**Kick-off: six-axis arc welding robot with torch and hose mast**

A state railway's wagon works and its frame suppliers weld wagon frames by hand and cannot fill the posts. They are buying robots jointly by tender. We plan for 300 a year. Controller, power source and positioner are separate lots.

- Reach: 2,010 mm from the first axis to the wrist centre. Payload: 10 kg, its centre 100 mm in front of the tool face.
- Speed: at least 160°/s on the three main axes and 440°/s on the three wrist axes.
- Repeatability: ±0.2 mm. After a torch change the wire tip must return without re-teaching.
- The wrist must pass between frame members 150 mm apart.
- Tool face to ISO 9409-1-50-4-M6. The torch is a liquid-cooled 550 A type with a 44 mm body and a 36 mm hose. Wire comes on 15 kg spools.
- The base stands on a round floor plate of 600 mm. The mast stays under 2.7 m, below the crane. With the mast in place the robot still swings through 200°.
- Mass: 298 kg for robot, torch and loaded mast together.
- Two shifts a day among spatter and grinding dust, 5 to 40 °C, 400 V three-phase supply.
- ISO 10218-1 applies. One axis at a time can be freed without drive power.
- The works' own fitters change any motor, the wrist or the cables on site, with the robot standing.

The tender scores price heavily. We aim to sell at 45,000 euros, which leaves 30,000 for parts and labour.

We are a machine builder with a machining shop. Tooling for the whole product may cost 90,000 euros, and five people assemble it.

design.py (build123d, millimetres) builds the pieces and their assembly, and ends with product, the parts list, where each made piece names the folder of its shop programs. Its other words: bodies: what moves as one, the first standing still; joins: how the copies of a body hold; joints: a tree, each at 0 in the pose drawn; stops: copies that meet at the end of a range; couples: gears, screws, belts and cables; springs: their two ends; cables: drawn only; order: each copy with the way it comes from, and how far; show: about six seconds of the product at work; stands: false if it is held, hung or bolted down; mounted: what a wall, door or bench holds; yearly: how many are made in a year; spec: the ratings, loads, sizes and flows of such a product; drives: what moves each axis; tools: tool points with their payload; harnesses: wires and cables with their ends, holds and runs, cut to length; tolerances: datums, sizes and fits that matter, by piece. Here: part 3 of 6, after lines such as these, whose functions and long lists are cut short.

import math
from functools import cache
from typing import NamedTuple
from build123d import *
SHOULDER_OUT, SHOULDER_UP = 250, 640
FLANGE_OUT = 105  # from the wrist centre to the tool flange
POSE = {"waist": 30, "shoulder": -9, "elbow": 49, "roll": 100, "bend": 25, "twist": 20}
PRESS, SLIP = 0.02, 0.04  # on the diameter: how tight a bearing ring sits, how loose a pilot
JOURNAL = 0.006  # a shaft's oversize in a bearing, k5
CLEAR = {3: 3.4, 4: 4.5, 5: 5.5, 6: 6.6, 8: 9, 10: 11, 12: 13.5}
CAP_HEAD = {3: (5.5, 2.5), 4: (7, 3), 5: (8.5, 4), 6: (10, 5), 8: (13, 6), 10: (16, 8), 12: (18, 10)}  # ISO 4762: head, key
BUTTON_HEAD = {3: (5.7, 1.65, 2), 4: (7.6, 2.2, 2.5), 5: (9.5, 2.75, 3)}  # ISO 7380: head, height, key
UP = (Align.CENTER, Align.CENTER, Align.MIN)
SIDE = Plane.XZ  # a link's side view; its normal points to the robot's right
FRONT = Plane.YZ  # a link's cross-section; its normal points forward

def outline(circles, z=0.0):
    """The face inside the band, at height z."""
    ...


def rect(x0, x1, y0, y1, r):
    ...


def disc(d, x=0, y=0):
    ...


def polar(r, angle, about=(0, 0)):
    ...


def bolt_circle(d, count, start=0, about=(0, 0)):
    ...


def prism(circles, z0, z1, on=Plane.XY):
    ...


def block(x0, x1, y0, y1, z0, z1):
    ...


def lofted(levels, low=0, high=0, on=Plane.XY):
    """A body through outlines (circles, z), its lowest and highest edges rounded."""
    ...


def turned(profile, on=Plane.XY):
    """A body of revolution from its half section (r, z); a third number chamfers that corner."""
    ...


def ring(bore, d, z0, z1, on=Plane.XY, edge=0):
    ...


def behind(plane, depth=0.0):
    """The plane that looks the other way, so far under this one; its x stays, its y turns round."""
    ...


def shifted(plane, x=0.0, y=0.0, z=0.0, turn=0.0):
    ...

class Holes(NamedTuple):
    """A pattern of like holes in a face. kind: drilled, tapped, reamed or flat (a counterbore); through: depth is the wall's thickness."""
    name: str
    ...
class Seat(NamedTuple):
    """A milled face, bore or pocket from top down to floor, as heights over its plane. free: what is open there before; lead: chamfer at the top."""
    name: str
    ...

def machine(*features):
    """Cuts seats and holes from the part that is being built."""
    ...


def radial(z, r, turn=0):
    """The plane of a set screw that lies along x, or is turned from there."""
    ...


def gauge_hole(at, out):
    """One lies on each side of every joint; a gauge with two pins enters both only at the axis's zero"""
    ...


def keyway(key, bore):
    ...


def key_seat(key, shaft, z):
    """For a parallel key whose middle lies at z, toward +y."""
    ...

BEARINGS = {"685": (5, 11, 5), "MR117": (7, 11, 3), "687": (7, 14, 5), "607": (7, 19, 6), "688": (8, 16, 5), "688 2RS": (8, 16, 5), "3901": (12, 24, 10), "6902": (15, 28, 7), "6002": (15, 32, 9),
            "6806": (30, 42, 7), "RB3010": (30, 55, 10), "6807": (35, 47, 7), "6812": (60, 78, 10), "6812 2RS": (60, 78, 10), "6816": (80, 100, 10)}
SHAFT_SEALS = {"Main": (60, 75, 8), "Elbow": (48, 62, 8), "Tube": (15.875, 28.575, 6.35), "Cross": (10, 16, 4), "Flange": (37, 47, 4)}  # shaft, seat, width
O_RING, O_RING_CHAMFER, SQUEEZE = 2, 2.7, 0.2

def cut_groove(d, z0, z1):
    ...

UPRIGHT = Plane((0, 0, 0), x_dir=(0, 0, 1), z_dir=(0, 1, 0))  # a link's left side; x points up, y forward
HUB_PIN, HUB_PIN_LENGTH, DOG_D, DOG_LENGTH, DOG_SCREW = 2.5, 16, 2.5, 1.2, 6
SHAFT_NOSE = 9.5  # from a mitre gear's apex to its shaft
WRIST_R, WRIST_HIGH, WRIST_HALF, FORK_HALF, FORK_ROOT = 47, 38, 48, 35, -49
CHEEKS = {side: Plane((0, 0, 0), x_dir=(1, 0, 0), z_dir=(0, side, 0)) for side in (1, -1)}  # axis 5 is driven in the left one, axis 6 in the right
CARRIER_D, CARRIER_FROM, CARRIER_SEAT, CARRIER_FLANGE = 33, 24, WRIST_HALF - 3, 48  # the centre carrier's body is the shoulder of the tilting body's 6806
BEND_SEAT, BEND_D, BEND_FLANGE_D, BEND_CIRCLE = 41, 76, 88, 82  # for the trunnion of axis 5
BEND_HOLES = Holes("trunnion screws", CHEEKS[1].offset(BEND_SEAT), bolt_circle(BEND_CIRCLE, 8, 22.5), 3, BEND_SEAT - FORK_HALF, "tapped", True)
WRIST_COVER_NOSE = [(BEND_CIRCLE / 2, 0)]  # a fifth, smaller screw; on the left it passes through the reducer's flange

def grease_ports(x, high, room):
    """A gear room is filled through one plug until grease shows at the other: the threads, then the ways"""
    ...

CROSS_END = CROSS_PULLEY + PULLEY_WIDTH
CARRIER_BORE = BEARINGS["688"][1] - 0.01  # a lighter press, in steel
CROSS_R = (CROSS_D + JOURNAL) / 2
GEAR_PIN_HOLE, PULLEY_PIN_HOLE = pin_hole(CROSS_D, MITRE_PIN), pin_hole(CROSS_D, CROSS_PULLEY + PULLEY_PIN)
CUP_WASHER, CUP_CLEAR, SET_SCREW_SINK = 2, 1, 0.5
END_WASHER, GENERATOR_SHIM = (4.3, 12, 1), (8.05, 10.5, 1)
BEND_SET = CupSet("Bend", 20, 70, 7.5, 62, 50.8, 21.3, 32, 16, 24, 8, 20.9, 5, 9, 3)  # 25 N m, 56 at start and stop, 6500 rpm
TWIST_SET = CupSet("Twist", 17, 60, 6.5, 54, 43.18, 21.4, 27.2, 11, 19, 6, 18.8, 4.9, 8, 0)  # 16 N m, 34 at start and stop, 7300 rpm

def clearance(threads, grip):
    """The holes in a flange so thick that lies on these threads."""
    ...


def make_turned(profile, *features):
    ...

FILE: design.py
def make_wave_generator(s):
    ball, track = 0.07 * s.pitch, 0.82 * s.pitch
    with BuildPart() as generator:
        add([ring(0, 0.95 * s.pitch, 0, s.plug), ring(0, s.hub, 1, s.plug + s.hub_length)])
        add(ring(track - 0.8 * ball, track + 0.8 * ball, s.width / 2, s.width), mode=Mode.SUBTRACT)  # between the races
        with Locations(*[(*at, s.width / 2) for at in bolt_circle(track, 23)]):
            Sphere(ball / 2)
        Hole(s.shaft / 2)
        if s.key:
            add(keyway(s.key, s.shaft), mode=Mode.SUBTRACT)
        machine(*s.set_holes())
    return generator.part


def make_bend_cup_washer():
    return make_turned(BEND_SET.washer_profile(), BEND_SET.washer_holes())


def make_twist_cup_washer():
    return make_turned(TWIST_SET.washer_profile(), TWIST_SET.washer_holes())


# ---------------------------------------------------------------- axis 5: z from the wrist centre toward the left cheek
# The circular spline sits in a hollow trunnion on the cheek. The cup reaches through it to a steel hub in the tilting body, which turns on the trunnion and on the opposite carrier.
BEND_SPLINE, BEND_BEARING = 39, 20.5
TRUNNION_SHIM = (60.05, 64, 0.5)  # between the trunnion's shoulder and its bearing: chosen in steps of 0.02 to leave the tilting body no end play
BEND_ON, BEND_OUTPUT, BEND_LID = Plane.XY.offset(BEND_SPLINE), BEND_SPLINE - BEND_SET.cup, BEND_SPLINE + BEND_SET.width
BEND_HUB_D, BEND_HUB_FLOOR, BEND_HUB_TOP, BEND_PILOT_END = 72, 14, BEND_OUTPUT - CUP_CLEAR, 23.5
BEND_INPUT_BEARINGS = BEND_PILOT_END - BEARINGS["685"][2], BEND_SPLINE + BEND_SET.plug + GENERATOR_SHIM[2]  # in the hub, and behind a shim in the lid
BEND_HUB_THREADS = Holes("hub screws", Plane.XY.offset(BEND_HUB_FLOOR), bolt_circle(64, 12, 45)[:10], 3, 8.5, "tapped")
BEND_CUP_THREADS = BEND_SET.boss_threads(Plane.XY.offset(BEND_OUTPUT), BEND_OUTPUT - BEND_HUB_FLOOR, True)
BEND_HUB_PROFILE = [(4.5, BEND_HUB_FLOOR), ((BEND_HUB_D - PRESS) / 2, BEND_HUB_FLOOR, 0.3), ((BEND_HUB_D - PRESS) / 2, BEND_HUB_TOP, 0.2), (BEND_SET.boss / 2, BEND_HUB_TOP), (BEND_SET.boss / 2, BEND_OUTPUT),
                    ((BEND_SET.bore - PRESS) / 2, BEND_OUTPUT), ((BEND_SET.bore - PRESS) / 2, BEND_PILOT_END, 0.4), ((BEARINGS["685"][1] + PRESS / 2) / 2, BEND_PILOT_END, 0.3),
                    ((BEARINGS["685"][1] + PRESS / 2) / 2, BEND_INPUT_BEARINGS[0]), (4.5, BEND_INPUT_BEARINGS[0])]
BEND_HUB_FEATURES = [BEND_CUP_THREADS, clearance(BEND_HUB_THREADS, BEND_HUB_TOP - BEND_HUB_FLOOR)]
TRUNNION_BORE, TRUNNION_NOSE, TRUNNION_SHOULDER, TRUNNION_GRIP, BEND_LID_T = 53, BEARINGS["6812"][0] - 0.01, BEND_BEARING + BEARINGS["6812"][2] + TRUNNION_SHIM[2], 4, 2.5
BEND_TRUNNION_PROFILE = [(TRUNNION_BORE / 2, BEND_BEARING), (TRUNNION_NOSE / 2, BEND_BEARING, 0.8), (TRUNNION_NOSE / 2, TRUNNION_SHOULDER), (32, TRUNNION_SHOULDER), (32, TRUNNION_SHOULDER + 0.5),
                         ((BEND_D - SLIP) / 2, TRUNNION_SHOULDER + 0.5, 0.8), ((BEND_D - SLIP) / 2, BEND_SEAT), (BEND_FLANGE_D / 2, BEND_SEAT, 0.3), (BEND_FLANGE_D / 2, WRIST_HALF, 0.3), (36.2, WRIST_HALF),
                         (36.2, BEND_LID + BEND_LID_T), ((BEND_SET.d + PRESS) / 2, BEND_LID + BEND_LID_T, 0.3), ((BEND_SET.d + PRESS) / 2, BEND_SPLINE), (TRUNNION_BORE / 2, BEND_SPLINE, 0.5)]
BEND_SPLINE_THREADS = BEND_SET.spline_threads(BEND_ON, 4.8)
BEND_TRUNNION_FEATURES = [BEND_SPLINE_THREADS, Holes("counterbores", Plane.XY.offset(WRIST_HALF), BEND_HOLES.at, 7, WRIST_HALF - BEND_SEAT - TRUNNION_GRIP, "flat"),
                          Holes("screw holes", Plane.XY.offset(WRIST_HALF), [*BEND_HOLES.at, *WRIST_COVER_NOSE], CLEAR[3], WRIST_HALF - BEND_SEAT, through=True)]
BEND_LID_LIP = BEND_INPUT_BEARINGS[1] + BEARINGS["688"][2]
BEND_LID_PROFILE = [(TRUNNION_BORE / 2, BEND_LID), (BEND_SET.d / 2, BEND_LID, 0.2), (BEND_SET.d / 2, BEND_LID + BEND_LID_T, 0.1), (10, BEND_LID + BEND_LID_T), (10, BEND_LID_LIP + 0.8, 0.3), (6.75, BEND_LID_LIP + 0.8), (6.75, BEND_LID_LIP),
                    ((BEARINGS["688"][1] + PRESS / 2) / 2, BEND_LID_LIP), ((BEARINGS["688"][1] + PRESS / 2) / 2, BEND_LID + 0.5, 0.3), (TRUNNION_BORE / 2, BEND_LID + 0.5)]
BEND_LID_HOLES, SUNK_HEAD = clearance(BEND_SET.spline_threads(Plane.XY.offset(BEND_LID), 0), BEND_LID_T), 6.72  # ISO 10642 M3: the belt runs over the heads
BEND_COLLAR, BEND_SHAFT_STEP = BEND_SPLINE - BEND_SET.hub_length, BEND_SPLINE + BEND_SET.plug - 0.1
BEND_NOSE_R, BEND_HUB_R = (BEARINGS["685"][0] + JOURNAL) / 2, BEND_SET.shaft / 2 - 0.005
BEND_SHAFT_SEATS = BEND_NOSE_R, BEND_HUB_R, CROSS_R
BEND_SHAFT_PROFILE = [(0, BEND_INPUT_BEARINGS[0]), (BEND_NOSE_R, BEND_INPUT_BEARINGS[0], 0.3), (BEND_NOSE_R, BEND_PILOT_END), (3.3, BEND_PILOT_END), (3.3, BEND_COLLAR - 2),
                      (6, BEND_COLLAR - 2, 0.3), (6, BEND_COLLAR), (BEND_HUB_R, BEND_COLLAR), (BEND_HUB_R, BEND_SHAFT_STEP), (CROSS_R, BEND_SHAFT_STEP), (CROSS_R, CROSS_END, 0.4), (0, CROSS_END)]
BEND_KEY_SEAT = key_seat(BEND_SET.key, BEND_SET.shaft, (BEND_COLLAR + BEND_SHAFT_STEP) / 2)
BEND_SHAFT_HOLES = [PULLEY_PIN_HOLE.from_behind(), *BEND_SET.set_screw_seats(BEND_ON)]


def make_bend_hub():
    return make_turned(BEND_HUB_PROFILE, *BEND_HUB_FEATURES)


def make_bend_trunnion():
    return make_turned(BEND_TRUNNION_PROFILE, *BEND_TRUNNION_FEATURES)


def make_bend_lid():
    with BuildPart() as lid:
        add(turned(BEND_LID_PROFILE))
        with Locations(*BEND_LID_HOLES.places()):
            CounterSinkHole(BEND_LID_HOLES.d / 2, SUNK_HEAD / 2, counter_sink_angle=90)
    return lid.part


def make_bend_input_shaft():
    return make_turned(BEND_SHAFT_PROFILE, BEND_KEY_SEAT, *BEND_SHAFT_HOLES)


# ---------------------------------------------------------------- axis 6: z from the wrist centre toward the tool
# One bore of the housing centres the circular spline and the input shaft's carrier; the cup drives a spindle in a crossed roller bearing. The joint faces take flange sealant
HAND_R, HAND_HALF, HAND_FRONT = 44, FORK_HALF - 1, 44
TWIST_SPLINE, TWIST_BEARING, TWIST_NECK, TWIST_ROOM = 53.5, 78, 30, 47
TWIST_ON, TWIST_OUTPUT, TWIST_CARRIER = behind(Plane.XY.offset(TWIST_SPLINE)), TWIST_SPLINE + TWIST_SET.cup, TWIST_SPLINE - TWIST_SET.width
TWIST_RACE, TWIST_CLAMP, CLAMP_GAP = BEARINGS["RB3010"][1], TWIST_BEARING + BEARINGS["RB3010"][2], 0.3  # by this gap cap and tool flange press on the bearing's rings
TWIST_D, TWIST_END, TWIST_FOOT, TWIST_FOOT_T = 67.5, TWIST_CLAMP + 1.5, rect(-HAND_HALF, HAND_HALF, -HAND_HALF, HAND_HALF, 6), 8
TWIST_FOOT_THREADS = Holes("housing screws", Plane.XY.offset(HAND_FRONT), [(x, y) for x in (-27.5, 27.5) for y in (-27.5, 27.5)], 5, 9.5, "tapped")
TWIST_SPLINE_THREADS = TWIST_SET.spline_threads(TWIST_ON, 8)
TWIST_CAP_THREADS = Holes("cap screws", Plane.XY.offset(TWIST_END), bolt_circle(61.2, 8, 22.5), 3, 8.5, "tapped")
TWIST_HOUSING_FEATURES = [Seat("bearing seat", Plane.XY, disc(TWIST_RACE), TWIST_END, TWIST_BEARING, None, 0.3, True), Seat("cup room", Plane.XY, disc(TWIST_ROOM), TWIST_BEARING, TWIST_SPLINE - 1, fit=True),
                          Seat("spline seat", TWIST_ON, disc(TWIST_SET.d + PRESS), TWIST_SPLINE - HAND_FRONT, 0, None, 0.3, True),
                          TWIST_SPLINE_THREADS, TWIST_CAP_THREADS, clearance(TWIST_FOOT_THREADS, TWIST_FOOT_T).from_behind()]
TWIST_CARRIER_T, TWIST_PILOT, TWIST_INPUT_BEARINGS = 2.8, 37, (CARRIER_FROM, 41)
TWIST_CARRIER_PROFILE = [(CARRIER_BORE / 2, CARRIER_FROM, 0.3), (12, CARRIER_FROM, 0.5), (12, TWIST_PILOT), ((TWIST_NECK - SLIP) / 2, TWIST_PILOT, 0.5), ((TWIST_NECK - SLIP) / 2, TWIST_CARRIER - TWIST_CARRIER_T),
                         (TWIST_SET.d / 2, TWIST_CARRIER - TWIST_CARRIER_T, 0.2), (TWIST_SET.d / 2, TWIST_CARRIER, 0.3), (22.5, TWIST_CARRIER), (22.5, TWIST_CARRIER - 0.5), (CARRIER_BORE / 2, TWIST_CARRIER - 0.5, 0.3),
                         (CARRIER_BORE / 2, TWIST_INPUT_BEARINGS[1]), (6.75, TWIST_INPUT_BEARINGS[1]), (6.75, CARRIER_FROM + 5), (CARRIER_BORE / 2, CARRIER_FROM + 5)]
TWIST_CARRIER_HOLES = clearance(TWIST_SET.spline_threads(TWIST_ON.offset(TWIST_SET.width), 0), TWIST_CARRIER_T)
TWIST_COLLAR, TWIST_HUB_END = TWIST_SPLINE - TWIST_SET.plug, TWIST_SPLINE + TWIST_SET.hub_length  # an end screw clamps the wave generator against the collar
TWIST_END_THREAD = Holes("end screw", Plane.XY.offset(TWIST_HUB_END - 0.2), [(0, 0)], 4, 10, "tapped")
TWIST_HUB_R = TWIST_SET.shaft / 2 - 0.005
TWIST_SHAFT_SEATS = CROSS_R, TWIST_HUB_R
TWIST_SHAFT_PROFILE = [(0, SHAFT_NOSE), (CROSS_R, SHAFT_NOSE, 0.4), (CROSS_R, TWIST_INPUT_BEARINGS[1] + 5), (5.2, TWIST_INPUT_BEARINGS[1] + 5), (5.2, TWIST_COLLAR),
                       (TWIST_HUB_R, TWIST_COLLAR), (TWIST_HUB_R, TWIST_END_THREAD.on.origin.Z, 0.3), (0, TWIST_END_THREAD.on.origin.Z)]
TWIST_SHAFT_HOLES = [GEAR_PIN_HOLE.from_behind(), TWIST_END_THREAD, *TWIST_SET.set_screw_seats(TWIST_ON)]
SPINDLE_D, SPINDLE_SHOULDER, SPINDLE_PILOT, SPINDLE_END = BEARINGS["RB3010"][0] - 0.01, SHAFT_SEALS["Flange"][0], 5.4, TWIST_CLAMP + 3 - CLAMP_GAP
TWIST_SPINDLE_PROFILE = [(0, TWIST_OUTPUT - SPINDLE_PILOT), ((TWIST_SET.bore - PRESS) / 2, TWIST_OUTPUT - SPINDLE_PILOT, 0.4), ((TWIST_SET.bore - PRESS) / 2, TWIST_OUTPUT), (TWIST_SET.boss / 2, TWIST_OUTPUT),
                         (TWIST_SET.boss / 2, TWIST_OUTPUT + CUP_CLEAR), (SPINDLE_SHOULDER / 2, TWIST_OUTPUT + CUP_CLEAR, 0.3), (SPINDLE_SHOULDER / 2, TWIST_BEARING), (SPINDLE_D / 2, TWIST_BEARING), (SPINDLE_D / 2, SPINDLE_END, 0.4), (0, SPINDLE_END)]
TWIST_CUP_THREADS = TWIST_SET.boss_threads(TWIST_ON.offset(-TWIST_SET.cup), 5.5)
SPINDLE_THREADS = Holes("flange screws", Plane.XY.offset(SPINDLE_END), bolt_circle(21, 6), 4, 7.2, "tapped")
TWIST_CAP_T, TWIST_CAP_END, TWIST_SEAL_R = 2.5, TWIST_END + SHAFT_SEALS["Flange"][2], SHAFT_SEALS["Flange"][1] / 2
TWIST_CAP_PROFILE = [(22, TWIST_CLAMP), ((TWIST_RACE - SLIP) / 2, TWIST_CLAMP, 0.2), ((TWIST_RACE - SLIP) / 2, TWIST_END + CLAMP_GAP), (TWIST_D / 2, TWIST_END + CLAMP_GAP, 0.2), (TWIST_D / 2, TWIST_END + TWIST_CAP_T, 0.2),
                     (26.5, TWIST_END + TWIST_CAP_T), (26.5, TWIST_CAP_END, 0.3), (TWIST_SEAL_R, TWIST_CAP_END, 0.5), (TWIST_SEAL_R, TWIST_END), (22, TWIST_END)]
TWIST_CAP_HOLES = clearance(TWIST_CAP_THREADS, TWIST_CAP_T)


def make_twist_housing():
    with BuildPart() as housing:
        extrude(outline(TWIST_FOOT, HAND_FRONT), TWIST_FOOT_T)
        add(ring(0, TWIST_D, HAND_FRONT + 1, TWIST_END))
        machine(*TWIST_HOUSING_FEATURES)
    return housing.part


def make_twist_carrier():
    return make_turned(TWIST_CARRIER_PROFILE, TWIST_CARRIER_HOLES)


def make_twist_input_shaft():
    return make_turned(TWIST_SHAFT_PROFILE, *TWIST_SHAFT_HOLES)


def make_twist_spindle():
    return make_turned(TWIST_SPINDLE_PROFILE, TWIST_CUP_THREADS, SPINDLE_THREADS)


def make_twist_cap():
    return make_turned(TWIST_CAP_PROFILE, TWIST_CAP_HOLES)


# ---------------------------------------------------------------- tilting body
HAND_SIDE = [(0, 0, HAND_R), (32, -HAND_HALF - 9, -9), (HAND_FRONT - 1, 1 - HAND_HALF, 1), (HAND_FRONT - 1, HAND_HALF - 1, 1), (32, HAND_HALF + 9, -9)]
TWIST_HOLES = TWIST_FOOT_THREADS._replace(on=FRONT.offset(HAND_FRONT))
HAND_PLUGS, HAND_GREASE_WAYS = grease_ports(0, HAND_R, 19)
HAND_GAUGES = [gauge_hole((0, 6 - HAND_HALF, HAND_R), (0, 0, 1)), gauge_hole((HAND_FRONT - 7, 0, -HAND_HALF), (0, 0, -1))]
TILTING_BODY_FEATURES = [
    *HAND_PLUGS, *HAND_GREASE_WAYS,
    Seat("support bearing seat", CHEEKS[-1], disc(BEARINGS["6806"][1] - PRESS), HAND_HALF, CARRIER_FROM, None, 0.5, True), Seat("gear room", CHEEKS[-1], disc(38), CARRIER_FROM, -BEND_HUB_FLOOR - 1),
    Seat("main bearing seat", CHEEKS[1], disc(BEARINGS["6812"][1] - PRESS), HAND_HALF, BEND_BEARING, None, 0.5, True), Seat("hub seat", CHEEKS[1], disc(BEND_HUB_D), BEND_BEARING, BEND_HUB_FLOOR, None, 0, True),
    BEND_HUB_THREADS._replace(on=CHEEKS[1].offset(BEND_HUB_FLOOR)),
    Seat("twist carrier seat", FRONT, disc(TWIST_NECK), HAND_FRONT, 5, None, 0.5, True), TWIST_HOLES, Holes("room for screw heads", TWIST_HOLES.on, TWIST_SPLINE_THREADS.at, 6.5, 3.5, "flat")]


def make_tilting_body():
    with BuildPart() as body:
        with BuildSketch(SIDE):
            add(outline(HAND_SIDE))
        extrude(amount=HAND_HALF, both=True)
        machine(*TILTING_BODY_FEATURES, *HAND_GAUGES)
    return body.part


# Tool face to ISO 9409-1-50-4-M6
TOOL_CIRCLE, TOOL_RECESS, TOOL_FLANGE_D, TOOL_FLOOR, TOOL_BACK = 50, 31.5, 63, FLANGE_OUT - 10, TWIST_CAP_END + 1
TOOL_FLANGE_PROFILE = [(5, SPINDLE_END + CLAMP_GAP), ((SPINDLE_D + PRESS) / 2, SPINDLE_END + CLAMP_GAP), ((SPINDLE_D + PRESS) / 2, TWIST_CLAMP, 0.3), (SPINDLE_SHOULDER / 2, TWIST_CLAMP, 0.8), (SPINDLE_SHOULDER / 2, TOOL_BACK),
                       (TOOL_FLANGE_D / 2, TOOL_BACK, 0.5), (TOOL_FLANGE_D / 2, FLANGE_OUT, 0.8), (TOOL_RECESS / 2, FLANGE_OUT, 0.5), (TOOL_RECESS / 2, TOOL_FLOOR), (5, TOOL_FLOOR)]
TOOL_FLANGE_HOLES = clearance(SPINDLE_THREADS, TOOL_FLOOR - SPINDLE_END)
TOOL_HOLES = Holes("tool screws", Plane.XY.offset(FLANGE_OUT), bolt_circle(TOOL_CIRCLE, 4, 45), 6, FLANGE_OUT - TOOL_BACK, "tapped", True)
TOOL_DOWEL = Holes("dowel", TOOL_HOLES.on, [(TOOL_CIRCLE / 2, 0)], 6, 7, "reamed", spare=1)
TOOL_FLANGE_FEATURES = [TOOL_FLANGE_HOLES, TOOL_HOLES, TOOL_DOWEL]
TOOL_FLANGE_GAUGE = gauge_hole((-TOOL_FLANGE_D / 2, 0, FLANGE_OUT - 5), (-1, 0, 0))


def make_tool_flange():
    with BuildPart() as flange:
        add(turned(TOOL_FLANGE_PROFILE))
        machine(*TOOL_FLANGE_FEATURES, TOOL_FLANGE_GAUGE)
    return flange.part


# ================================================================ torch: z along axis 6 from the wrist centre, the torch toward +x
MOUNT_D, MOUNT_FROM, MOUNT_STEP, MOUNT_END, MOUNT_GRIP = 84, FLANGE_OUT + 14, 185, 205, 9
INSULATOR_PROFILE = [(0, FLANGE_OUT - 5), (TOOL_RECESS / 2 - 0.03, FLANGE_OUT - 5, 0.8), (TOOL_RECESS / 2 - 0.03, FLANGE_OUT), (MOUNT_D / 2, FLANGE_OUT, 2), (MOUNT_D / 2, MOUNT_FROM, 0.5), (0, MOUNT_FROM)]
MOUNT_HOLES = Holes("mount screws", Plane.XY.offset(MOUNT_FROM), bolt_circle(72, 4), 5, MOUNT_FROM - FLANGE_OUT, "tapped", True)
INSULATOR_GRIP = 4  # the earthed screw heads lie 2.4 under the collision mount
MOUNT_DOWELS = Holes("mount dowels", MOUNT_HOLES.on, [polar(35, 20), polar(35, 160)], 5, 6, "reamed")
INSULATOR_FEATURES = [MOUNT_HOLES, MOUNT_DOWELS, Holes("counterbores", MOUNT_HOLES.on, TOOL_HOLES.at, 13, MOUNT_HOLES.depth - INSULATOR_GRIP, "flat"), Holes("screw holes", MOUNT_HOLES.on, TOOL_HOLES.at, CLEAR[6], MOUNT_HOLES.depth, through=True),
                      Holes("dowel hole", MOUNT_HOLES.on, TOOL_DOWEL.at, 6.1, MOUNT_HOLES.depth, through=True)]
MOUNT_OUTPUT_HOLES = Holes("output", Plane.XY.offset(MOUNT_END), bolt_circle(44, 4, 45), 6, 11, "tapped")
TORCH_OFFSET, TORCH_D, TORCH_BRACKET_T = 105, 44, 15
TORCH_BRACKET_SIDE = [(0, 0, 33), (TORCH_OFFSET, 0, 30), (TORCH_OFFSET + 28, -23, -6), (TORCH_OFFSET + 36, -12, 5), (TORCH_OFFSET + 36, 12, 5), (TORCH_OFFSET + 28, 23, -6), (TORCH_OFFSET, 0, 30)]
BRACKET_TOP = Plane.XY.offset(TORCH_BRACKET_T)
CLAMP_SCREW = Holes("clamp screw", Plane((TORCH_OFFSET + 32, 14, TORCH_BRACKET_T / 2), x_dir=(1, 0, 0), z_dir=(0, 1, 0)), [(0, 0)], CLEAR[6], 13)
BRACKET_DOWEL = Holes("dowel", behind(Plane.XY), [(22, 0)], 5, 6, "reamed")
DIAMOND_SHANK = Holes("diamond pin", BRACKET_DOWEL.on, [(-16, 0)], 4, 6, "reamed")  # nearer to the axis than the dowel, so that the bracket fits one way only
DIAMOND_LAND, DIAMOND_PLAY, DIAMOND_HEAD = 1.2, 0.01, 5  # its lands stand across the line to the dowel: the two holes' distance may be 0.07 off
TORCH_KEY = 5  # with the torch's shoulder it fixes the wire's tip
TORCH_BRACKET_FEATURES = [BRACKET_DOWEL, DIAMOND_SHANK, Seat("torch bore", BRACKET_TOP, disc(TORCH_D, TORCH_OFFSET), 0, -TORCH_BRACKET_T - 0.5, None, 0.5, True),
                          Holes("counterbores", BRACKET_TOP, MOUNT_OUTPUT_HOLES.at, 11, 7, "flat"), Holes("screw holes", BRACKET_TOP, MOUNT_OUTPUT_HOLES.at, CLEAR[6], TORCH_BRACKET_T, through=True),
                          Seat("slit", BRACKET_TOP, [(TORCH_OFFSET + 15, 0, 2.5), (TORCH_OFFSET + 46, 0, 2.5)], 0, -TORCH_BRACKET_T - 0.5),
                          Seat("keyway", BRACKET_TOP, [(TORCH_OFFSET - 25, 0, TORCH_KEY / 2), (TORCH_OFFSET - 15, 0, TORCH_KEY / 2)], 0, -TORCH_BRACKET_T - 0.5),
                          CLAMP_SCREW._replace(name="spot face", d=11, depth=0, kind="flat", above=4), CLAMP_SCREW, Holes("clamp thread", CLAMP_SCREW.on.offset(-16.5), [(0, 0)], 6, 15.5, "tapped", True)]
TORCH_BACK, TORCH_NECK, NECK_D, NECK_BEND, NECK_ANGLE, NOZZLE, STICKOUT = 40, 315, 18, 110, 50, 62, 12


def make_insulator():
    with BuildPart() as insulator:
        add(turned(INSULATOR_PROFILE))
        machine(*INSULATOR_FEATURES)
    return insulator.part


def make_collision_mount():
    with BuildPart() as mount:
        add(turned([(0, MOUNT_FROM), (MOUNT_D / 2, MOUNT_FROM, 0.5), (MOUNT_D / 2, MOUNT_STEP, 1), (27, MOUNT_STEP), (30.5, MOUNT_STEP + 5), (27, MOUNT_STEP + 10), (30.5, MOUNT_STEP + 11),
                    (30.5, MOUNT_END, 0.5), (0, MOUNT_END)]))
        with Locations(*[(x, y, MOUNT_STEP) for x, y in MOUNT_HOLES.at]):
            CounterBoreHole(CLEAR[5] / 2, 4.6, MOUNT_STEP - MOUNT_FROM - MOUNT_GRIP)
        machine(MOUNT_OUTPUT_HOLES, Holes("dowel holes", MOUNT_OUTPUT_HOLES.on, BRACKET_DOWEL.at + DIAMOND_SHANK.at, 5.02, 7, "flat"), Holes("dowel holes", MOUNT_HOLES.on.offset(7), MOUNT_DOWELS.at, 5.02, 7, "flat"))
    return mount.part


def make_torch_bracket():
    with BuildPart() as bracket:
        extrude(outline(TORCH_BRACKET_SIDE), TORCH_BRACKET_T)
        machine(*TORCH_BRACKET_FEATURES)
    return bracket.part


def make_torch_body():
    ribs = [(r, z + dz) for z in range(TORCH_BACK, 120, 10) for r, dz in ((18, 0), (21, 3), (21, 6), (18, 9))]
    with BuildPart() as torch:
        add(turned([(0, TORCH_BACK), *ribs, (25, 124), (25, 175, 2), (TORCH_D / 2, 175), (TORCH_D / 2, 265), (15, 290), (15, 305, 1), (0, 305)]))
        add(ring(0, TORCH_D + 6, MOUNT_END - 5, MOUNT_END))
        add(block(-TORCH_D / 2 - 2.5, 0, 0.01 - TORCH_KEY / 2, TORCH_KEY / 2 - 0.01, MOUNT_END, MOUNT_END + 12))
    return torch.part


NOZZLE_AT = Plane(Pos(-NECK_BEND, 0, TORCH_NECK) * Rot(0, -NECK_ANGLE, 0) * Pos(NECK_BEND, 0, 0))


def make_torch_neck():
    with BuildPart() as neck:
        add(ring(0, NECK_D, 305, TORCH_NECK))
        revolve(neck.faces().sort_by(Axis.Z)[-1], Axis((-NECK_BEND, 0, TORCH_NECK), (0, -1, 0)), NECK_ANGLE)
    return neck.part


def make_gas_nozzle():
    with BuildPart() as nozzle:
        add(turned([(0, 0), (12.5, 0, 1), (12.5, NOZZLE - 24), (9, NOZZLE), (7.5, NOZZLE), (10, 25), (4, 25), (3, NOZZLE - 2), (0.6, NOZZLE - 2), (0.6, NOZZLE + STICKOUT), (0, NOZZLE + STICKOUT)]))
    return nozzle.part


# ================================================================ hose mast, origin under it
# It stands 98 degrees round from the base's front: the stretched arm would touch it from 74, 21 beyond the stop pin
MAST_AT, MAST_D, MAST_WALL, MAST_LENGTH = (-278, -703), 60.3, 3.9, 2300
MAST_FOOT, MAST_FOOT_T = 240, 12.7
MAST_HEAD, MAST_HEAD_T, MAST_PLATE_T = rect(-52, 52, -60, 85, 8), 12.7, 6.35
BOOM_D, BOOM_WALL, BOOM_LENGTH, BOOM_ROOT, BOOM_UP, BOOM_SWING = 26.9, 2.6, 1010, 16, 67, 90  # from the mast's axis and the top of its head
PIVOT_D, PIVOT_COLLAR, PIVOT_PLAY, BOOM_HUB_D, BOOM_HUB_HALF = 20, 31.75, 0.5, 44, 30
PIVOT_BUSH_D, PIVOT_BUSH_LENGTH, PIVOT_BUSH_FLANGE, PIVOT_BUSH_T, PIVOT_WASHER = 23, 16.5, 30, 1.5, (8.4, 30, 3)
PIVOT_STEP, PIVOT_TOP = BOOM_UP - BOOM_HUB_HALF - PIVOT_BUSH_T, BOOM_UP + BOOM_HUB_HALF + PIVOT_BUSH_T + PIVOT_PLAY
PIVOT_PIN_PROFILE = [(0, 2 - MAST_HEAD_T), (PIVOT_D / 2, 2 - MAST_HEAD_T, 1), (PIVOT_D / 2, 0), (PIVOT_COLLAR / 2, 0), (PIVOT_COLLAR / 2, PIVOT_STEP), ((PIVOT_D - 0.06) / 2, PIVOT_STEP), ((PIVOT_D - 0.06) / 2, PIVOT_TOP, 1), (0, PIVOT_TOP)]
PIVOT_THREAD = Holes("washer screw", Plane.XY.offset(PIVOT_TOP), [(0, 0)], 8, 16, "tapped")
BOOM_HUB_PROFILE = [(r, side * BOOM_HUB_HALF, 0.8) for r, side in ((PIVOT_BUSH_D / 2 - 0.01, -1), (BOOM_HUB_D / 2, -1), (BOOM_HUB_D / 2, 1), (PIVOT_BUSH_D / 2 - 0.01, 1))]
BOOM_SOCKET = Holes("boom socket", radial(0, BOOM_HUB_D / 2, 90), [(0, 0)], 27, BOOM_HUB_D / 2 - BOOM_ROOT, "flat")
BOOM_STOP_D, BOOM_STOP_LENGTH = 15.875, 88
BOOM_STOPS = [(side * 31, -(BOOM_D + BOOM_STOP_D) / 2 - 0.05) for side in (-1, 1)]
# The spring draws the boom back to the middle: 80 N there, 240 N at a stop
SPRING_WIRE, SPRING_D, SPRING_COILS, SPRING_FREE, SPRING_FITTED = 2.8, 20, 60, 200, 240
SPRING_PIN_Y, SPRING_PIN_D, SPRING_PIN_NECK, SPRING_UP, BOOM_CLAMP_Y = 72, 8, 5.6, 12, 322
SPRING_PIN_HOLE = Holes("spring pin", Plane.XY.offset(MAST_HEAD_T), [(0, SPRING_PIN_Y)], SPRING_PIN_D, MAST_HEAD_T, through=True)
PLUG_R, PLUG_LENGTH = BOOM_D / 2 - BOOM_WALL - 0.15, 44  # closes the boom's tip and bears the eye nut's screw
BOOM_PLUG_PROFILE = [(0, 0), (PLUG_R, 0, 1), (PLUG_R, PLUG_LENGTH, 1), (0, PLUG_LENGTH)]
BOOM_PLUG_HOLE = Holes("eye nut screw", radial(PLUG_LENGTH / 2, PLUG_R), [(0, 0)], CLEAR[8], 2 * PLUG_R, through=True)
BALANCER_HOLE = Holes("eye nut screw", radial(BOOM_LENGTH - PLUG_LENGTH / 2, BOOM_D / 2), [(0, 0)], CLEAR[8], BOOM_D, through=True)
EYE_D, EYE_BORE = 36, 20  # DIN 582 M8
BALANCER_D, BALANCER_DROP, BALANCER_MOUTH, BALANCER_TURN = 130, 90, 165, -30  # from the shackle's pin
CORD_STOP_DROP, HOSE_DROP, HOSE_TURN, HOSE_SLOPE = 370, 465, 32, 33
ARM_HEIGHT, ARM_BEHIND, FEEDER_ARM = 1180, 68, (-72, 270)
FEEDER_ARM_LENGTH = FEEDER_ARM[1] - FEEDER_ARM[0]
FEEDER_ARM_PROFILE = [(r, z, 0.5) for r, z in ((MAST_D / 2 - MAST_WALL, 0), (MAST_D / 2, 0), (MAST_D / 2, FEEDER_ARM_LENGTH), (MAST_D / 2 - MAST_WALL, FEEDER_ARM_LENGTH))]
FEEDER_LEAN, FEEDER_STANDOFF, FEEDER_SHEET = 56, 150, 4.76
FEEDER_WEB, FEEDER_WEBS = [(0, 0, 44), (-65, FEEDER_STANDOFF - 2, 2), (65, FEEDER_STANDOFF - 2, 2)][::-1], (95, 235)
FEEDER_PLATE = [(-22, -402, 20), (180, -305, 20), (255, -220, 20), (260, 150, 15), (57, 150, 15), (22, -10, -20), (-15, -42, 10)]
FEEDER_HOLES = Holes("feeder screws", behind(Plane.XY), [(x, y) for x in (65, 210) for y in (-110, 85)], 6, 12, "tapped")
SPOOL_HEIGHT, SPOOL_OUT, SPOOL_D, SPOOL_DEPTH = 590, 78, 335, 148
SPOOL_CLAMP_DROP, SPOOL_FLANGE_T, SPOOL_PLATE = 165, 10, rect(-80, 80, -200, 70, 10)
SPOOL_HOLES = Holes("spool case screws", behind(Plane.XY), [(x, y) for x in (-62, 62) for y in (-50, 50)], 8, 16, "tapped")
SPOOL_PLATE_THREADS = Holes("flange screws", behind(Plane.XY), [(x, SPOOL_CLAMP_DROP + y) for x in (-50, 50) for y in (-22, 22)], 6, MAST_PLATE_T, "tapped", True)


class PipeClamp(NamedTuple):
    """Two like halves to DIN 3015-1; the pipe lies along y."""
    name: str
    d: float
    length: float
    pitch: float
    half: float
    gap: float
    screw: float

    def threads(self, thickness, at=(0, 0)):
        return Holes("clamp screws", shifted(Plane.XY, *at, thickness), [(side * self.pitch / 2, 0) for side in (-1, 1)], 6, thickness, "tapped", True)


BOOM_CLAMP, HOSE_CLAMP, PIPE_CLAMP_WIDTH = PipeClamp("Boom clamp half", BOOM_D, 59, 40, 21, 0.8, 35), PipeClamp("Hose clamp half", 42, 71, 52, 29, 0, 45), 30
CLAMP_PLATE, CLAMP_PLATE_UP = rect(-30, 30, -20, 20, 3), BOOM_UP - BOOM_CLAMP.half - MAST_PLATE_T
CLAMP_PLATE_THREADS, HOSE_CLAMP_THREADS = BOOM_CLAMP.threads(MAST_PLATE_T), HOSE_CLAMP.threads(FEEDER_SHEET, (10, -382))
SPRING_TAB, SPRING_TAB_T, SPRING_TAB_HOLE = rect(-20, 20, 0, CLAMP_PLATE_UP, 1.5), 3.04, (-13, SPRING_UP)


def make_pipe(d, wall, length, *holes):
    with BuildPart() as pipe:
        Cylinder(d / 2, length, align=UP)
        Hole(d / 2 - wall)
        machine(*holes)
    return pipe.part


def make_flat(shape, thickness, *holes):
    """A laser-cut plate; holes are (diameter, places)."""
    with BuildPart() as plate:
        with BuildSketch():
            add(outline(shape))
            for d, at in holes:
                with Locations(*at):
                    Circle(d / 2, mode=Mode.SUBTRACT)
        extrude(amount=thickness)
    return plate.part


def make_mast():
    return make_pipe(MAST_D, MAST_WALL, MAST_LENGTH)


def make_boom():
    return make_pipe(BOOM_D, BOOM_WALL, BOOM_LENGTH, BALANCER_HOLE)


def make_boom_plug():
    with BuildPart() as plug:
        add(turned(BOOM_PLUG_PROFILE))
        machine(BOOM_PLUG_HOLE)
    return plug.part


def make_feeder_arm():
    with BuildPart() as arm:
        add(turned(FEEDER_ARM_PROFILE))
    return arm.part


def make_mast_foot():
    return make_flat(rect(-MAST_FOOT / 2, MAST_FOOT / 2, -MAST_FOOT / 2, MAST_FOOT / 2, 15), MAST_FOOT_T, (18, bolt_circle(260, 4, 45)), (20, [(0, 0)]))

def make_mast_head():
    return make_flat(MAST_HEAD, MAST_HEAD_T, (PIVOT_D + 0.3, [(0, 0)]), (BOOM_STOP_D + 0.3, BOOM_STOPS), (SPRING_PIN_HOLE.d, SPRING_PIN_HOLE.at))


def make_pivot_pin():
    with BuildPart() as pin:
        add(turned(PIVOT_PIN_PROFILE))
        machine(PIVOT_THREAD)
    return pin.part


def make_boom_hub():
    with BuildPart() as hub:
        add(turned(BOOM_HUB_PROFILE))
        machine(BOOM_SOCKET)
    return hub.part


@cache
def make_boom_stop():
    with BuildPart() as post:
        Cylinder(BOOM_STOP_D / 2, BOOM_STOP_LENGTH, align=UP)
    return post.part


def make_clamp_plate():
    return make_flat(CLAMP_PLATE, MAST_PLATE_T, (6, CLAMP_PLATE_THREADS.at))


def make_spring_tab():
    return make_flat(SPRING_TAB, SPRING_TAB_T, (5.5, [SPRING_TAB_HOLE]))


def make_boom_spring():
    return make_ring(SPRING_D - 2 * SPRING_WIRE, SPRING_D, SPRING_FITTED)


def make_spring_pin():
    with BuildPart() as pin:
        add(ring(0, SPRING_PIN_D + PRESS, -MAST_HEAD_T, 30 - MAST_HEAD_T, edge=0.8))
        cut_groove(SPRING_PIN_NECK, SPRING_UP - 1.6, SPRING_UP + 1.6)
    return pin.part


@cache
def make_pivot_bush():
    end = PIVOT_BUSH_T - PIVOT_BUSH_LENGTH
    with BuildPart() as bush:
        add(turned([(PIVOT_D / 2, end), (PIVOT_BUSH_D / 2 - 0.7, end), (PIVOT_BUSH_D / 2, end + 1.2), (PIVOT_BUSH_D / 2, 0), (PIVOT_BUSH_FLANGE / 2, 0), (PIVOT_BUSH_FLANGE / 2, PIVOT_BUSH_T, 0.2), (PIVOT_D / 2, PIVOT_BUSH_T, 0.45)]))
    return bush.part


@cache
def make_pipe_clamp_half(c):
    with BuildPart() as half:
        with BuildSketch(Plane.XY.offset(c.gap / 2)):
            RectangleRounded(c.length, PIPE_CLAMP_WIDTH, 4)
        extrude(amount=c.half - c.gap / 2)
        Cylinder(c.d / 2, PIPE_CLAMP_WIDTH, rotation=(90, 0, 0), mode=Mode.SUBTRACT)
        with Locations(*c.threads(c.half).places()):
            CounterBoreHole(CLEAR[6] / 2, 5.5, 2 * c.half + 6 - c.screw)
    return half.part


def make_eye_nut():
    with BuildPart() as nut:
        with Locations((0, 0, EYE_D / 2 + 0.1)):
            Torus((EYE_D + EYE_BORE) / 4, (EYE_D - EYE_BORE) / 4, rotation=(90, 0, 0))
        Cone(EYE_BORE / 2, 7, 8.5, align=UP)
        Cylinder(4, 12, align=UP, mode=Mode.SUBTRACT)
    return nut.part


def make_spool_plate():
    return make_flat(SPOOL_PLATE, MAST_PLATE_T, (CLEAR[8], SPOOL_HOLES.at), (6, SPOOL_PLATE_THREADS.from_behind().at))


@cache
def make_feeder_web():
    return make_flat(FEEDER_WEB, FEEDER_SHEET, (MAST_D + 0.3, [(0, 0)]))


def make_feeder_plate():
    return make_flat(FEEDER_PLATE, FEEDER_SHEET, (CLEAR[6], [(x, -y) for x, y in FEEDER_HOLES.at]), (6, HOSE_CLAMP_THREADS.places(-FEEDER_SHEET)))


COLLARS = [Plane((0, 0, 0), x_dir=(0, -1, 0), z_dir=(0, 0, 1)), Plane((0, ARM_BEHIND, 0), x_dir=(0, 1, 0), z_dir=(-1, 0, 0))]  # x points to the slit
COLLAR_LUG, COLLAR_SLIT = 11, 3
COLLAR_THREADS = Holes("clamp screws", SIDE.offset(-COLLAR_SLIT / 2), [(50, -14), (50, 14)], 8, COLLAR_LUG, "tapped", True)
CLAMP_THREADS = [COLLAR_THREADS._replace(on=Plane(on.location * COLLAR_THREADS.on.location)) for on in COLLARS]


def slit_collars(planes):
    """Adds collars for the pipes, each with two lugs, a slit and its screw holes."""
    half = COLLAR_LUG + COLLAR_SLIT / 2
    for on in planes:
        add([ring(0, 76, -38, 38, on, 2), prism(rect(31, 62, -half, half, 4), -28, 28, on)])
    for on, threads in zip(planes, CLAMP_THREADS):
        add([ring(0, MAST_D, -50, 50, on), on * block(0, 70, -COLLAR_SLIT / 2, COLLAR_SLIT / 2, -50, 50)], mode=Mode.SUBTRACT)
        machine(threads, Holes("screw holes", threads.on.offset(COLLAR_LUG + COLLAR_SLIT), threads.at, CLEAR[8], COLLAR_LUG, through=True))


def make_cross_clamp():
    with BuildPart() as clamp:
        slit_collars(COLLARS)
    return clamp.part


def make_flange_clamp():
    face = behind(SIDE, SPOOL_OUT)
    with BuildPart() as clamp:
        add([prism(rect(-64, 64, -36, 36, 12), -SPOOL_FLANGE_T, 0, face), prism(rect(-20, 20, -30, 30, 8), -SPOOL_OUT, -1, face)])
        slit_collars(COLLARS[:1])
        machine(Holes("flange screws", face, [(x, y - SPOOL_CLAMP_DROP) for x, y in SPOOL_PLATE_THREADS.at], CLEAR[6], SPOOL_FLANGE_T, through=True))
    return clamp.part


# x, the y of its mouth, z, diameter. Inside the feeder, coolant passes from "flow" to "out", and from "back" to "return".
FEEDER_PORTS = {"torch": (160, 178, 135, 33), "coolant out": (84, 180, 118, 24), "coolant back": (62, 160, 90, 14), "wire": (222, -165, 135, 22),
                "control": (104, -200, 148, 34), "signal": (60, -182, 85, 24), "gas": (89, -205, 40, 14), "current": (190, -165, 50, 30), "second current": (150, -165, 35, 30),
                "coolant flow": (205, -150, 95, 16), "coolant return": (175, -150, 110, 16)}
TORCH_PORT = behind(shifted(SIDE, *FEEDER_PORTS["torch"][:3:2], -FEEDER_PORTS["torch"][1]))
UNION_D, UNION_PITCH, UNION_DEPTH = FEEDER_PORTS["torch"][3], 2, 12  # M33 x 2, the union nut of the European central connector
CONNECTOR_LENGTH, NIPPLES, NIPPLE_END = 62, [(45, -12), (45, 12)], 34


def union_thread(male):
    return {"male": male, "d": UNION_D, "pitch": UNION_PITCH, "from": list(TORCH_PORT.origin), "to": list(TORCH_PORT.offset(-UNION_DEPTH).origin)}


def make_torch_connector():
    """The feeder's end of the torch hose; the coolant enters and leaves the hose by its two nipples."""
    with BuildPart() as connector:
        add(turned([(0, 0), (UNION_D / 2, 0), (UNION_D / 2, -UNION_DEPTH), (28, -UNION_DEPTH, 2), (28, 6, 2), (25, 6), (25, 30), (20, CONNECTOR_LENGTH, 1), (0, CONNECTOR_LENGTH)], TORCH_PORT))
        add(prism([(0, 0, 20), *[(*at, 8) for at in NIPPLES]], 8, 22, TORCH_PORT))
        add([ring(5, 11, 20, NIPPLE_END, shifted(TORCH_PORT, *at), 1) for at in NIPPLES])
    return connector.part


def make_wire_feeder():
    with BuildPart() as feeder:
        add(lofted([(rect(45, 110, -115, 145, 4), 0), (rect(45, 110, -115, 145, 4), 140)], high=3))  # control box
        add(lofted([(rect(82, 236, -110, 160, 6), 0), (rect(82, 236, -110, 160, 6), 170)], high=4))  # four-roller drive
        add([ring(0, 8, 139, 143, shifted(Plane.XY, 58, y), 1) for y in (-25, 35)])  # cover screws
        for x, end, z, d in FEEDER_PORTS.values():
            add(ring(0, d, *sorted((0, -end)), shifted(SIDE, x, z), 2))
        add([prism([(230, 168, 7), (230, 194, 7)], -y - 18, 18 - y, SIDE) for y in (-55, 107)])  # hinges
        add(prism(rect(-110, 175, 190, 375, 8), 222, 238, FRONT))
        add(prism(rect(-108, 173, 204, 373, 6), 224, 240, FRONT), mode=Mode.SUBTRACT)
        machine(FEEDER_HOLES)
    return feeder.part


def make_spool_case():
    r = SPOOL_D / 2
    with BuildPart() as case:
        add(turned([(0, 0), (r + 4, 0, 3), (r + 4, 22, 1.5), (r, 22), (r - 4, SPOOL_DEPTH, 6), (0, SPOOL_DEPTH)]))
        add([block(side * r - 9, side * r + 9, -10, 10, 6, 62) for side in (-1, 1)])  # latches
        machine(SPOOL_HOLES)
    return case.part


SHACKLE_HALF, SHACKLE_LUG, SHACKLE_PIN = 13, 6, 6
BALANCER_THREAD = Holes("shackle pin", SIDE.offset(SHACKLE_LUG - SHACKLE_HALF), [(0, 0)], SHACKLE_PIN, SHACKLE_LUG, "tapped", True)


def make_balancer():
    with BuildPart() as balancer:
        with Locations((0, 0, -BALANCER_DROP)):
            Cylinder(BALANCER_D / 2, 36, rotation=(0, 90, 0))
            fillet(balancer.edges().filter_by(GeomType.CIRCLE), 12)
            Cylinder(20, 44, rotation=(0, 90, 0))
        with BuildSketch(shifted(FRONT, 0, -BALANCER_DROP, 28)):  # the handwheel sets the spring
            Circle(38)
            with PolarLocations(42, 8):
                Circle(9, mode=Mode.SUBTRACT)
        extrude(amount=8)
        add([prism(disc(18, 0, -BALANCER_DROP), 20, 30, FRONT), ring(0, 26, -45, -18, edge=2), ring(0, 16, -BALANCER_MOUTH, -BALANCER_DROP, edge=3)])
        add(prism([(0, 0, 7), (0, -20, 7)], -SHACKLE_HALF, SHACKLE_HALF, SIDE))
        add(block(-8, 8, SHACKLE_LUG - SHACKLE_HALF, SHACKLE_HALF - SHACKLE_LUG, -18, 8), mode=Mode.SUBTRACT)
        machine(BALANCER_THREAD, Holes("pin hole", SIDE.offset(SHACKLE_HALF), [(0, 0)], CLEAR[SHACKLE_PIN], SHACKLE_LUG, through=True))
    return balancer.part


HOSE_D, SLEEVE_ENDS, SLEEVE_EYE = 36, (-40, 70), 33  # along the hose, and out from its axis


def make_hose_hanger():
    """A sleeve that spreads the cord's pull on the torch hose, with a clip that draws it tight, whose ear takes the cord."""
    with BuildPart() as hanger:
        add([ring(0, HOSE_D + 6, *SLEEVE_ENDS, edge=1), ring(0, HOSE_D + 10, -10, 10)])
        add([prism([(0, 0, 10), (SLEEVE_EYE, 0, 8)], -2, 2, SIDE), prism(rect(-34, 0, -10, 10, 3), -4, 4, SIDE), ring(0, 9, -10, 10, shifted(SIDE, -28), 1)])
        add([ring(0, HOSE_D - 1, -100, 100), prism(disc(7, SLEEVE_EYE), -3, 3, SIDE)], mode=Mode.SUBTRACT)
    return hanger.part


def make_cord_stop():
    with BuildPart() as ball:
        Sphere(10)
        Hole(1.5)
    return ball.part


# ================================================================ standard parts
def hex_socket(key, top, depth):
    add(Solid.extrude(Face(Wire.make_polygon([(*polar(key / math.sqrt(3), 60 * k), top) for k in range(6)])), (0, 0, -depth)), mode=Mode.SUBTRACT)


@cache
def make_cap_screw(d, length):
    head, key = CAP_HEAD[d]
    with BuildPart() as screw:
        add(turned([(0, -length), (d / 2, -length, 0.4), (d / 2, 0), (head / 2, 0), (head / 2, d, d / 10), (0, d)]))
        hex_socket(key, d, 0.55 * d)
    return screw.part


@cache
def make_button_screw(d, length):
    head, high, key = BUTTON_HEAD[d]
    with BuildPart() as screw:
        add(turned([(0, -length), (d / 2, -length, 0.4), (d / 2, 0), (head / 2, 0), (head / 2, 0.15 * high), (0.45 * head, 0.4 * high), (0.22 * head, high), (0, high)]))
        hex_socket(key, high, 0.6 * high)
    return screw.part


@cache
def make_set_screw(d, length):
    with BuildPart() as screw:
        add(turned([(0, -length), (d / 2, -length, 0.12 * d), (d / 2, 0), (0, 0)]))
        hex_socket(d / 2, 0, 0.4 * length)
    return screw.part


@cache
def make_sunk_screw(d, length):
    with BuildPart() as screw:
        add(turned([(0, -length), (d / 2, -length, 0.3), (d / 2, (d - SUNK_HEAD) / 2), (SUNK_HEAD / 2, 0), (0, 0)]))
        hex_socket(2, 0, 1.3)
    return screw.part


@cache
def make_dog_screw():
    with BuildPart() as screw:
        add(turned([(0, -DOG_SCREW), (DOG_D / 2 - 0.01, -DOG_SCREW, 0.2), (DOG_D / 2 - 0.01, DOG_LENGTH - DOG_SCREW), (2, DOG_LENGTH - DOG_SCREW, 0.3), (2, 0), (0, 0)]))
        hex_socket(2, 0, 2.4)
    return screw.part


@cache
def make_hub_pin():
    with BuildPart() as pin:
        add(ring(HUB_PIN - 1, HUB_PIN, -HUB_PIN_LENGTH, 0))
        chamfer(pin.edges().filter_by(GeomType.CIRCLE).group_by(SortBy.RADIUS)[-1], 0.25)
        add(block(-0.15, 0.15, -HUB_PIN, 0, -HUB_PIN_LENGTH, 0), mode=Mode.SUBTRACT)
    return pin.part


@cache
def make_bearing_ring(size, outer):
    """The row of balls is drawn as a rib of the outer ring that runs in the inner ring's groove"""
    bore, d, width = BEARINGS[size]
    between, groove, play = bore + 0.32 * (d - bore), bore + 0.2 * (d - bore), 0.1 * outer
    with BuildPart() as race:
        add(ring(between + play, d, 0, width, edge=0.3) if outer else ring(bore, between, 0, width))
        add(ring(groove + play, between + 1, 0.3 * width + play / 2, 0.7 * width - play / 2), mode=Mode.ADD if outer else Mode.SUBTRACT)
    return race.part


def make_roller_ring(outer):
    """A ring of the crossed roller bearing; the rollers are drawn as a ridge of the inner ring"""
    bore, d, width = BEARINGS["RB3010"]
    track, half, middle = 21.05, 2.69, width / 2
    seat, face, flank = (d / 2, track + 0.25, track + 0.25) if outer else (bore / 2, track - 0.25, track)
    vee = [(face, middle - half), (flank, middle - half), (flank + half, middle), (flank, middle + half), (face, middle + half)]
    with BuildPart() as race:
        add(turned([(seat, 0, 0.5), (face, 0), *dict.fromkeys(vee), (face, width), (seat, width, 0.5)]))
        if outer:
            cut_groove(d - 0.8, middle - 0.2, middle + 0.2)  # the split
    return race.part


@cache
def make_ring(bore, d, width):
    with BuildPart() as part:
        Cylinder(d / 2, width, align=UP)
        Hole(bore / 2)
    return part.part


@cache
def make_dowel(d, length):
    with BuildPart() as dowel:
        add(ring(0, d, 0, length, edge=d / 10))
    return dowel.part


def make_diamond_pin():
    """A round shank, and a larger head that four flats relieve but for a land on each side of y."""
    land, head, shank, length = DIAMOND_LAND / 2, (BRACKET_DOWEL.d - DIAMOND_PLAY) / 2, (DIAMOND_SHANK.d + PRESS) / 2, DIAMOND_SHANK.depth - 1
    with BuildPart() as pin:
        with BuildSketch():
            side = [(land, -2 * head), (land, -math.sqrt(head ** 2 - land ** 2)), (shank + 0.1, 0), (land, math.sqrt(head ** 2 - land ** 2)), (land, 2 * head)]
            Polygon(*side, *[(-x, -y) for x, y in side], align=None)
        extrude(amount=DIAMOND_HEAD)
        add(turned([(0, 0), (head, 0), (head, DIAMOND_HEAD, 0.5), (0, DIAMOND_HEAD)]), mode=Mode.INTERSECT)
        add(turned([(0, -length), (shank, -length, 0.4), (shank, 0), (0, 0)]))
    return pin.part


@cache
def make_shaft_seal(name):
    """The lip and the open side lie upward, toward the grease."""
    shaft, seat, width = SHAFT_SEALS[name]
    section = [(0.15, 0), (1, 0), (1, 1), (0.75, 1), (0.75, 0.25), (0.35, 0.25), (0.3, 0.9), (0.1, 0.9), (-0.03, 0.75), (-0.03, 0.65)]
    with BuildPart() as seal:
        add(turned([((shaft + across * (seat - shaft)) / 2, along * width) for across, along in section]))
    return seal.part


EARTH_FOOT, EARTH_COLLAR, EARTH_WASHER, EARTH_LUG = 6, 3, 0.6, 0.8


def make_earth_stud():
    with BuildPart() as stud:
        with BuildSketch():
            RegularPolygon(4, 6, major_radius=False)
        extrude(amount=EARTH_COLLAR)
        add(ring(0, 5, -EARTH_FOOT, EARTH_COLLAR + 10, edge=0.4))
    return stud.part


@cache
def make_nut(locking):
    with BuildPart() as nut:
        with BuildSketch():
            RegularPolygon(4, 6, major_radius=False)
        extrude(amount=4.7)
        if locking:
            add(ring(0, 7.5, 4, 6.2, edge=0.5))
        Hole(2.5)
    return nut.part


@cache
def make_o_ring(bore, cord=O_RING):
    with BuildPart() as seal:
        Torus((bore + cord) / 2, cord / 2)
    return seal.part


@cache
def make_standoff(d, across, length, stud):
    with BuildPart() as standoff:
        with BuildSketch():
            RegularPolygon(across / 2, 6, major_radius=False)
        extrude(amount=length)
        add(ring(0, d, -stud, 0.5))
        add(ring(0, d, length - 2.5 * d, length), mode=Mode.SUBTRACT)
    return standoff.part


HEXAGON_STANDOFF_MALE_M = 3  # both threads, major diameter
HEXAGON_STANDOFF_MALE_PITCH = 0.5  # thread pitch
HEXAGON_STANDOFF_MALE_L = 10  # length of the hexagon, the height that it gives
HEXAGON_STANDOFF_MALE_STUD = 6  # stud length
HEXAGON_STANDOFF_MALE_AF = 5.5  # width across flats
HEXAGON_STANDOFF_MALE_DEPTH = 6  # female thread depth


def make_hexagon_standoff_male_standoff():
    up, down = (Align.CENTER, Align.CENTER, Align.MIN), (Align.CENTER, Align.CENTER, Align.MAX)
    with BuildPart() as standoff:
        Cylinder(0.59 * HEXAGON_STANDOFF_MALE_AF, HEXAGON_STANDOFF_MALE_L, align=up)
        chamfer(standoff.edges().filter_by(GeomType.CIRCLE), 0.08 * HEXAGON_STANDOFF_MALE_AF)  # turned ends, which cut the hexagon's corners
        with BuildSketch():
            RegularPolygon(HEXAGON_STANDOFF_MALE_AF / 2, 6, major_radius=False, rotation=30)
        extrude(amount=HEXAGON_STANDOFF_MALE_L, mode=Mode.INTERSECT)
        with Locations((0, 0, HEXAGON_STANDOFF_MALE_L)):
            Cylinder(HEXAGON_STANDOFF_MALE_M / 2, HEXAGON_STANDOFF_MALE_DEPTH, align=down, mode=Mode.SUBTRACT)  # female thread, at its major diameter
        Cylinder(HEXAGON_STANDOFF_MALE_M / 2 - 0.65 * HEXAGON_STANDOFF_MALE_PITCH, 1.5 * HEXAGON_STANDOFF_MALE_PITCH, align=down)  # undercut
        with Locations((0, 0, -1.5 * HEXAGON_STANDOFF_MALE_PITCH)):
            Cylinder(HEXAGON_STANDOFF_MALE_M / 2, HEXAGON_STANDOFF_MALE_STUD - 1.5 * HEXAGON_STANDOFF_MALE_PITCH, align=down)  # stud
        chamfer(standoff.edges().group_by(Axis.Z)[0], 0.6 * HEXAGON_STANDOFF_MALE_PITCH)
    return standoff.part


GREASE_NIPPLE_D = 6  # thread, major diameter
GREASE_NIPPLE_DEEP = 5.5  # length of the thread
GREASE_NIPPLE_AF = 7  # hexagon, across flats
GREASE_NIPPLE_BODY = 3  # height of the hexagon
GREASE_NIPPLE_ANGLE = 0  # the head's lean from the thread's axis
GREASE_NIPPLE_Z = 3  # height at which the head's axis leaves the thread's
GREASE_NIPPLE_OUT = 0  # along the head's axis to its foot
GREASE_NIPPLE_HEAD = 6.5  # diameter of the head's bead, which the coupler grips


def make_grease_nipple_nipple():
    lean = math.radians(GREASE_NIPPLE_ANGLE)
    along = (math.sin(lean), 0, math.cos(lean))
    with BuildPart() as nipple:
        Cylinder(GREASE_NIPPLE_D / 2, GREASE_NIPPLE_DEEP, align=(Align.CENTER, Align.CENTER, Align.MAX))
        chamfer(nipple.edges().group_by(Axis.Z)[0], 0.6)
        with BuildSketch():
            RegularPolygon(GREASE_NIPPLE_AF / 2, 6, major_radius=False, rotation=30)  # a flat faces +x
        extrude(amount=GREASE_NIPPLE_BODY)
        with BuildSketch(Plane(origin=(0, 0, GREASE_NIPPLE_Z), x_dir=(along[2], 0, -along[0]), z_dir=(0, -1, 0))):  # half the head
            f = GREASE_NIPPLE_OUT
            Polygon((0, 0), (3, 0), (3, f), (2.45, f + 1.4), (2.45, f + 2.8), (GREASE_NIPPLE_HEAD / 2, f + 3.8), (GREASE_NIPPLE_HEAD / 2, f + 4.9), (1.6, f + 7.5), (0, f + 7.5), align=None)
        revolve(axis=Axis((0, 0, GREASE_NIPPLE_Z), along))
        with Locations(Plane(origin=(0, 0, GREASE_NIPPLE_Z), x_dir=(along[2], 0, -along[0]), z_dir=along).offset(GREASE_NIPPLE_OUT + 7.5)):
            Cylinder(1, 1, mode=Mode.SUBTRACT)
            with Locations((0, 0, -0.9)):
                Sphere(0.9)  # the ball that closes it
        with Locations((0, 0, -GREASE_NIPPLE_DEEP)):
            Cylinder(1.25, GREASE_NIPPLE_DEEP + GREASE_NIPPLE_Z, align=(Align.CENTER, Align.CENTER, Align.MIN), mode=Mode.SUBTRACT)
    return nipple.part


CLIP_BAND, CLIP_T, CLIP_LINER, CLIP_BEND = 12, 0.8, 1.5, 1.5
CLIP_SCREW = {22: 18, 16: 15}  # from the bundle's axis
CLIP_LEGS = 2 * CLIP_T + 0.2


def clip_axis(d):
    return d / 2 + CLIP_LINER + CLIP_T


@cache
def make_clip_band(d):
    r, b, upper, end = clip_axis(d) - CLIP_T / 2, CLIP_BEND + CLIP_T / 2, CLIP_LEGS - CLIP_T / 2, CLIP_SCREW[d] + 6
    fall = math.degrees(math.asin((clip_axis(d) - upper - b) / (r + b)))
    knee = polar(r + b, fall)[0]
    with BuildPart() as band:
        with BuildLine(Plane.XZ) as path:
            Line((end, CLIP_T / 2), (0, CLIP_T / 2))
            CenterArc((0, clip_axis(d)), r, -90, -270 - fall)
            CenterArc((knee, upper + b), b, 180 - fall, 90 + fall)
            Line((knee, upper), (end, upper))
        with BuildSketch(Plane((end, 0, CLIP_T / 2), x_dir=(0, 1, 0), z_dir=(-1, 0, 0))):
            Rectangle(CLIP_BAND, CLIP_T)
        sweep(path=path.line)
        with Locations((CLIP_SCREW[d], 0)):
            Cylinder(2.65, 5, mode=Mode.SUBTRACT)
    return band.part


@cache
def make_clip_liner(d):
    with BuildPart() as liner:
        with BuildSketch(Plane.YZ):
            with Locations((0, CLIP_T + CLIP_LINER / 2)):
                Rectangle(CLIP_BAND + 2.4, CLIP_LINER)
        revolve(axis=Axis((0, 0, clip_axis(d)), (0, 1, 0)), revolution_arc=294)
    return liner.part


# ================================================================ where the links stand
CAROUSEL_AT = Rot(0, 0, 180)
BASE_AT = CAROUSEL_AT * Rot(0, 0, -POSE["waist"])
SHOULDER_AT = CAROUSEL_AT * Pos(SHOULDER_OUT, 0, SHOULDER_UP) * Rot(0, POSE["shoulder"], 0)
ARM_AT = SHOULDER_AT * UPRIGHT.location
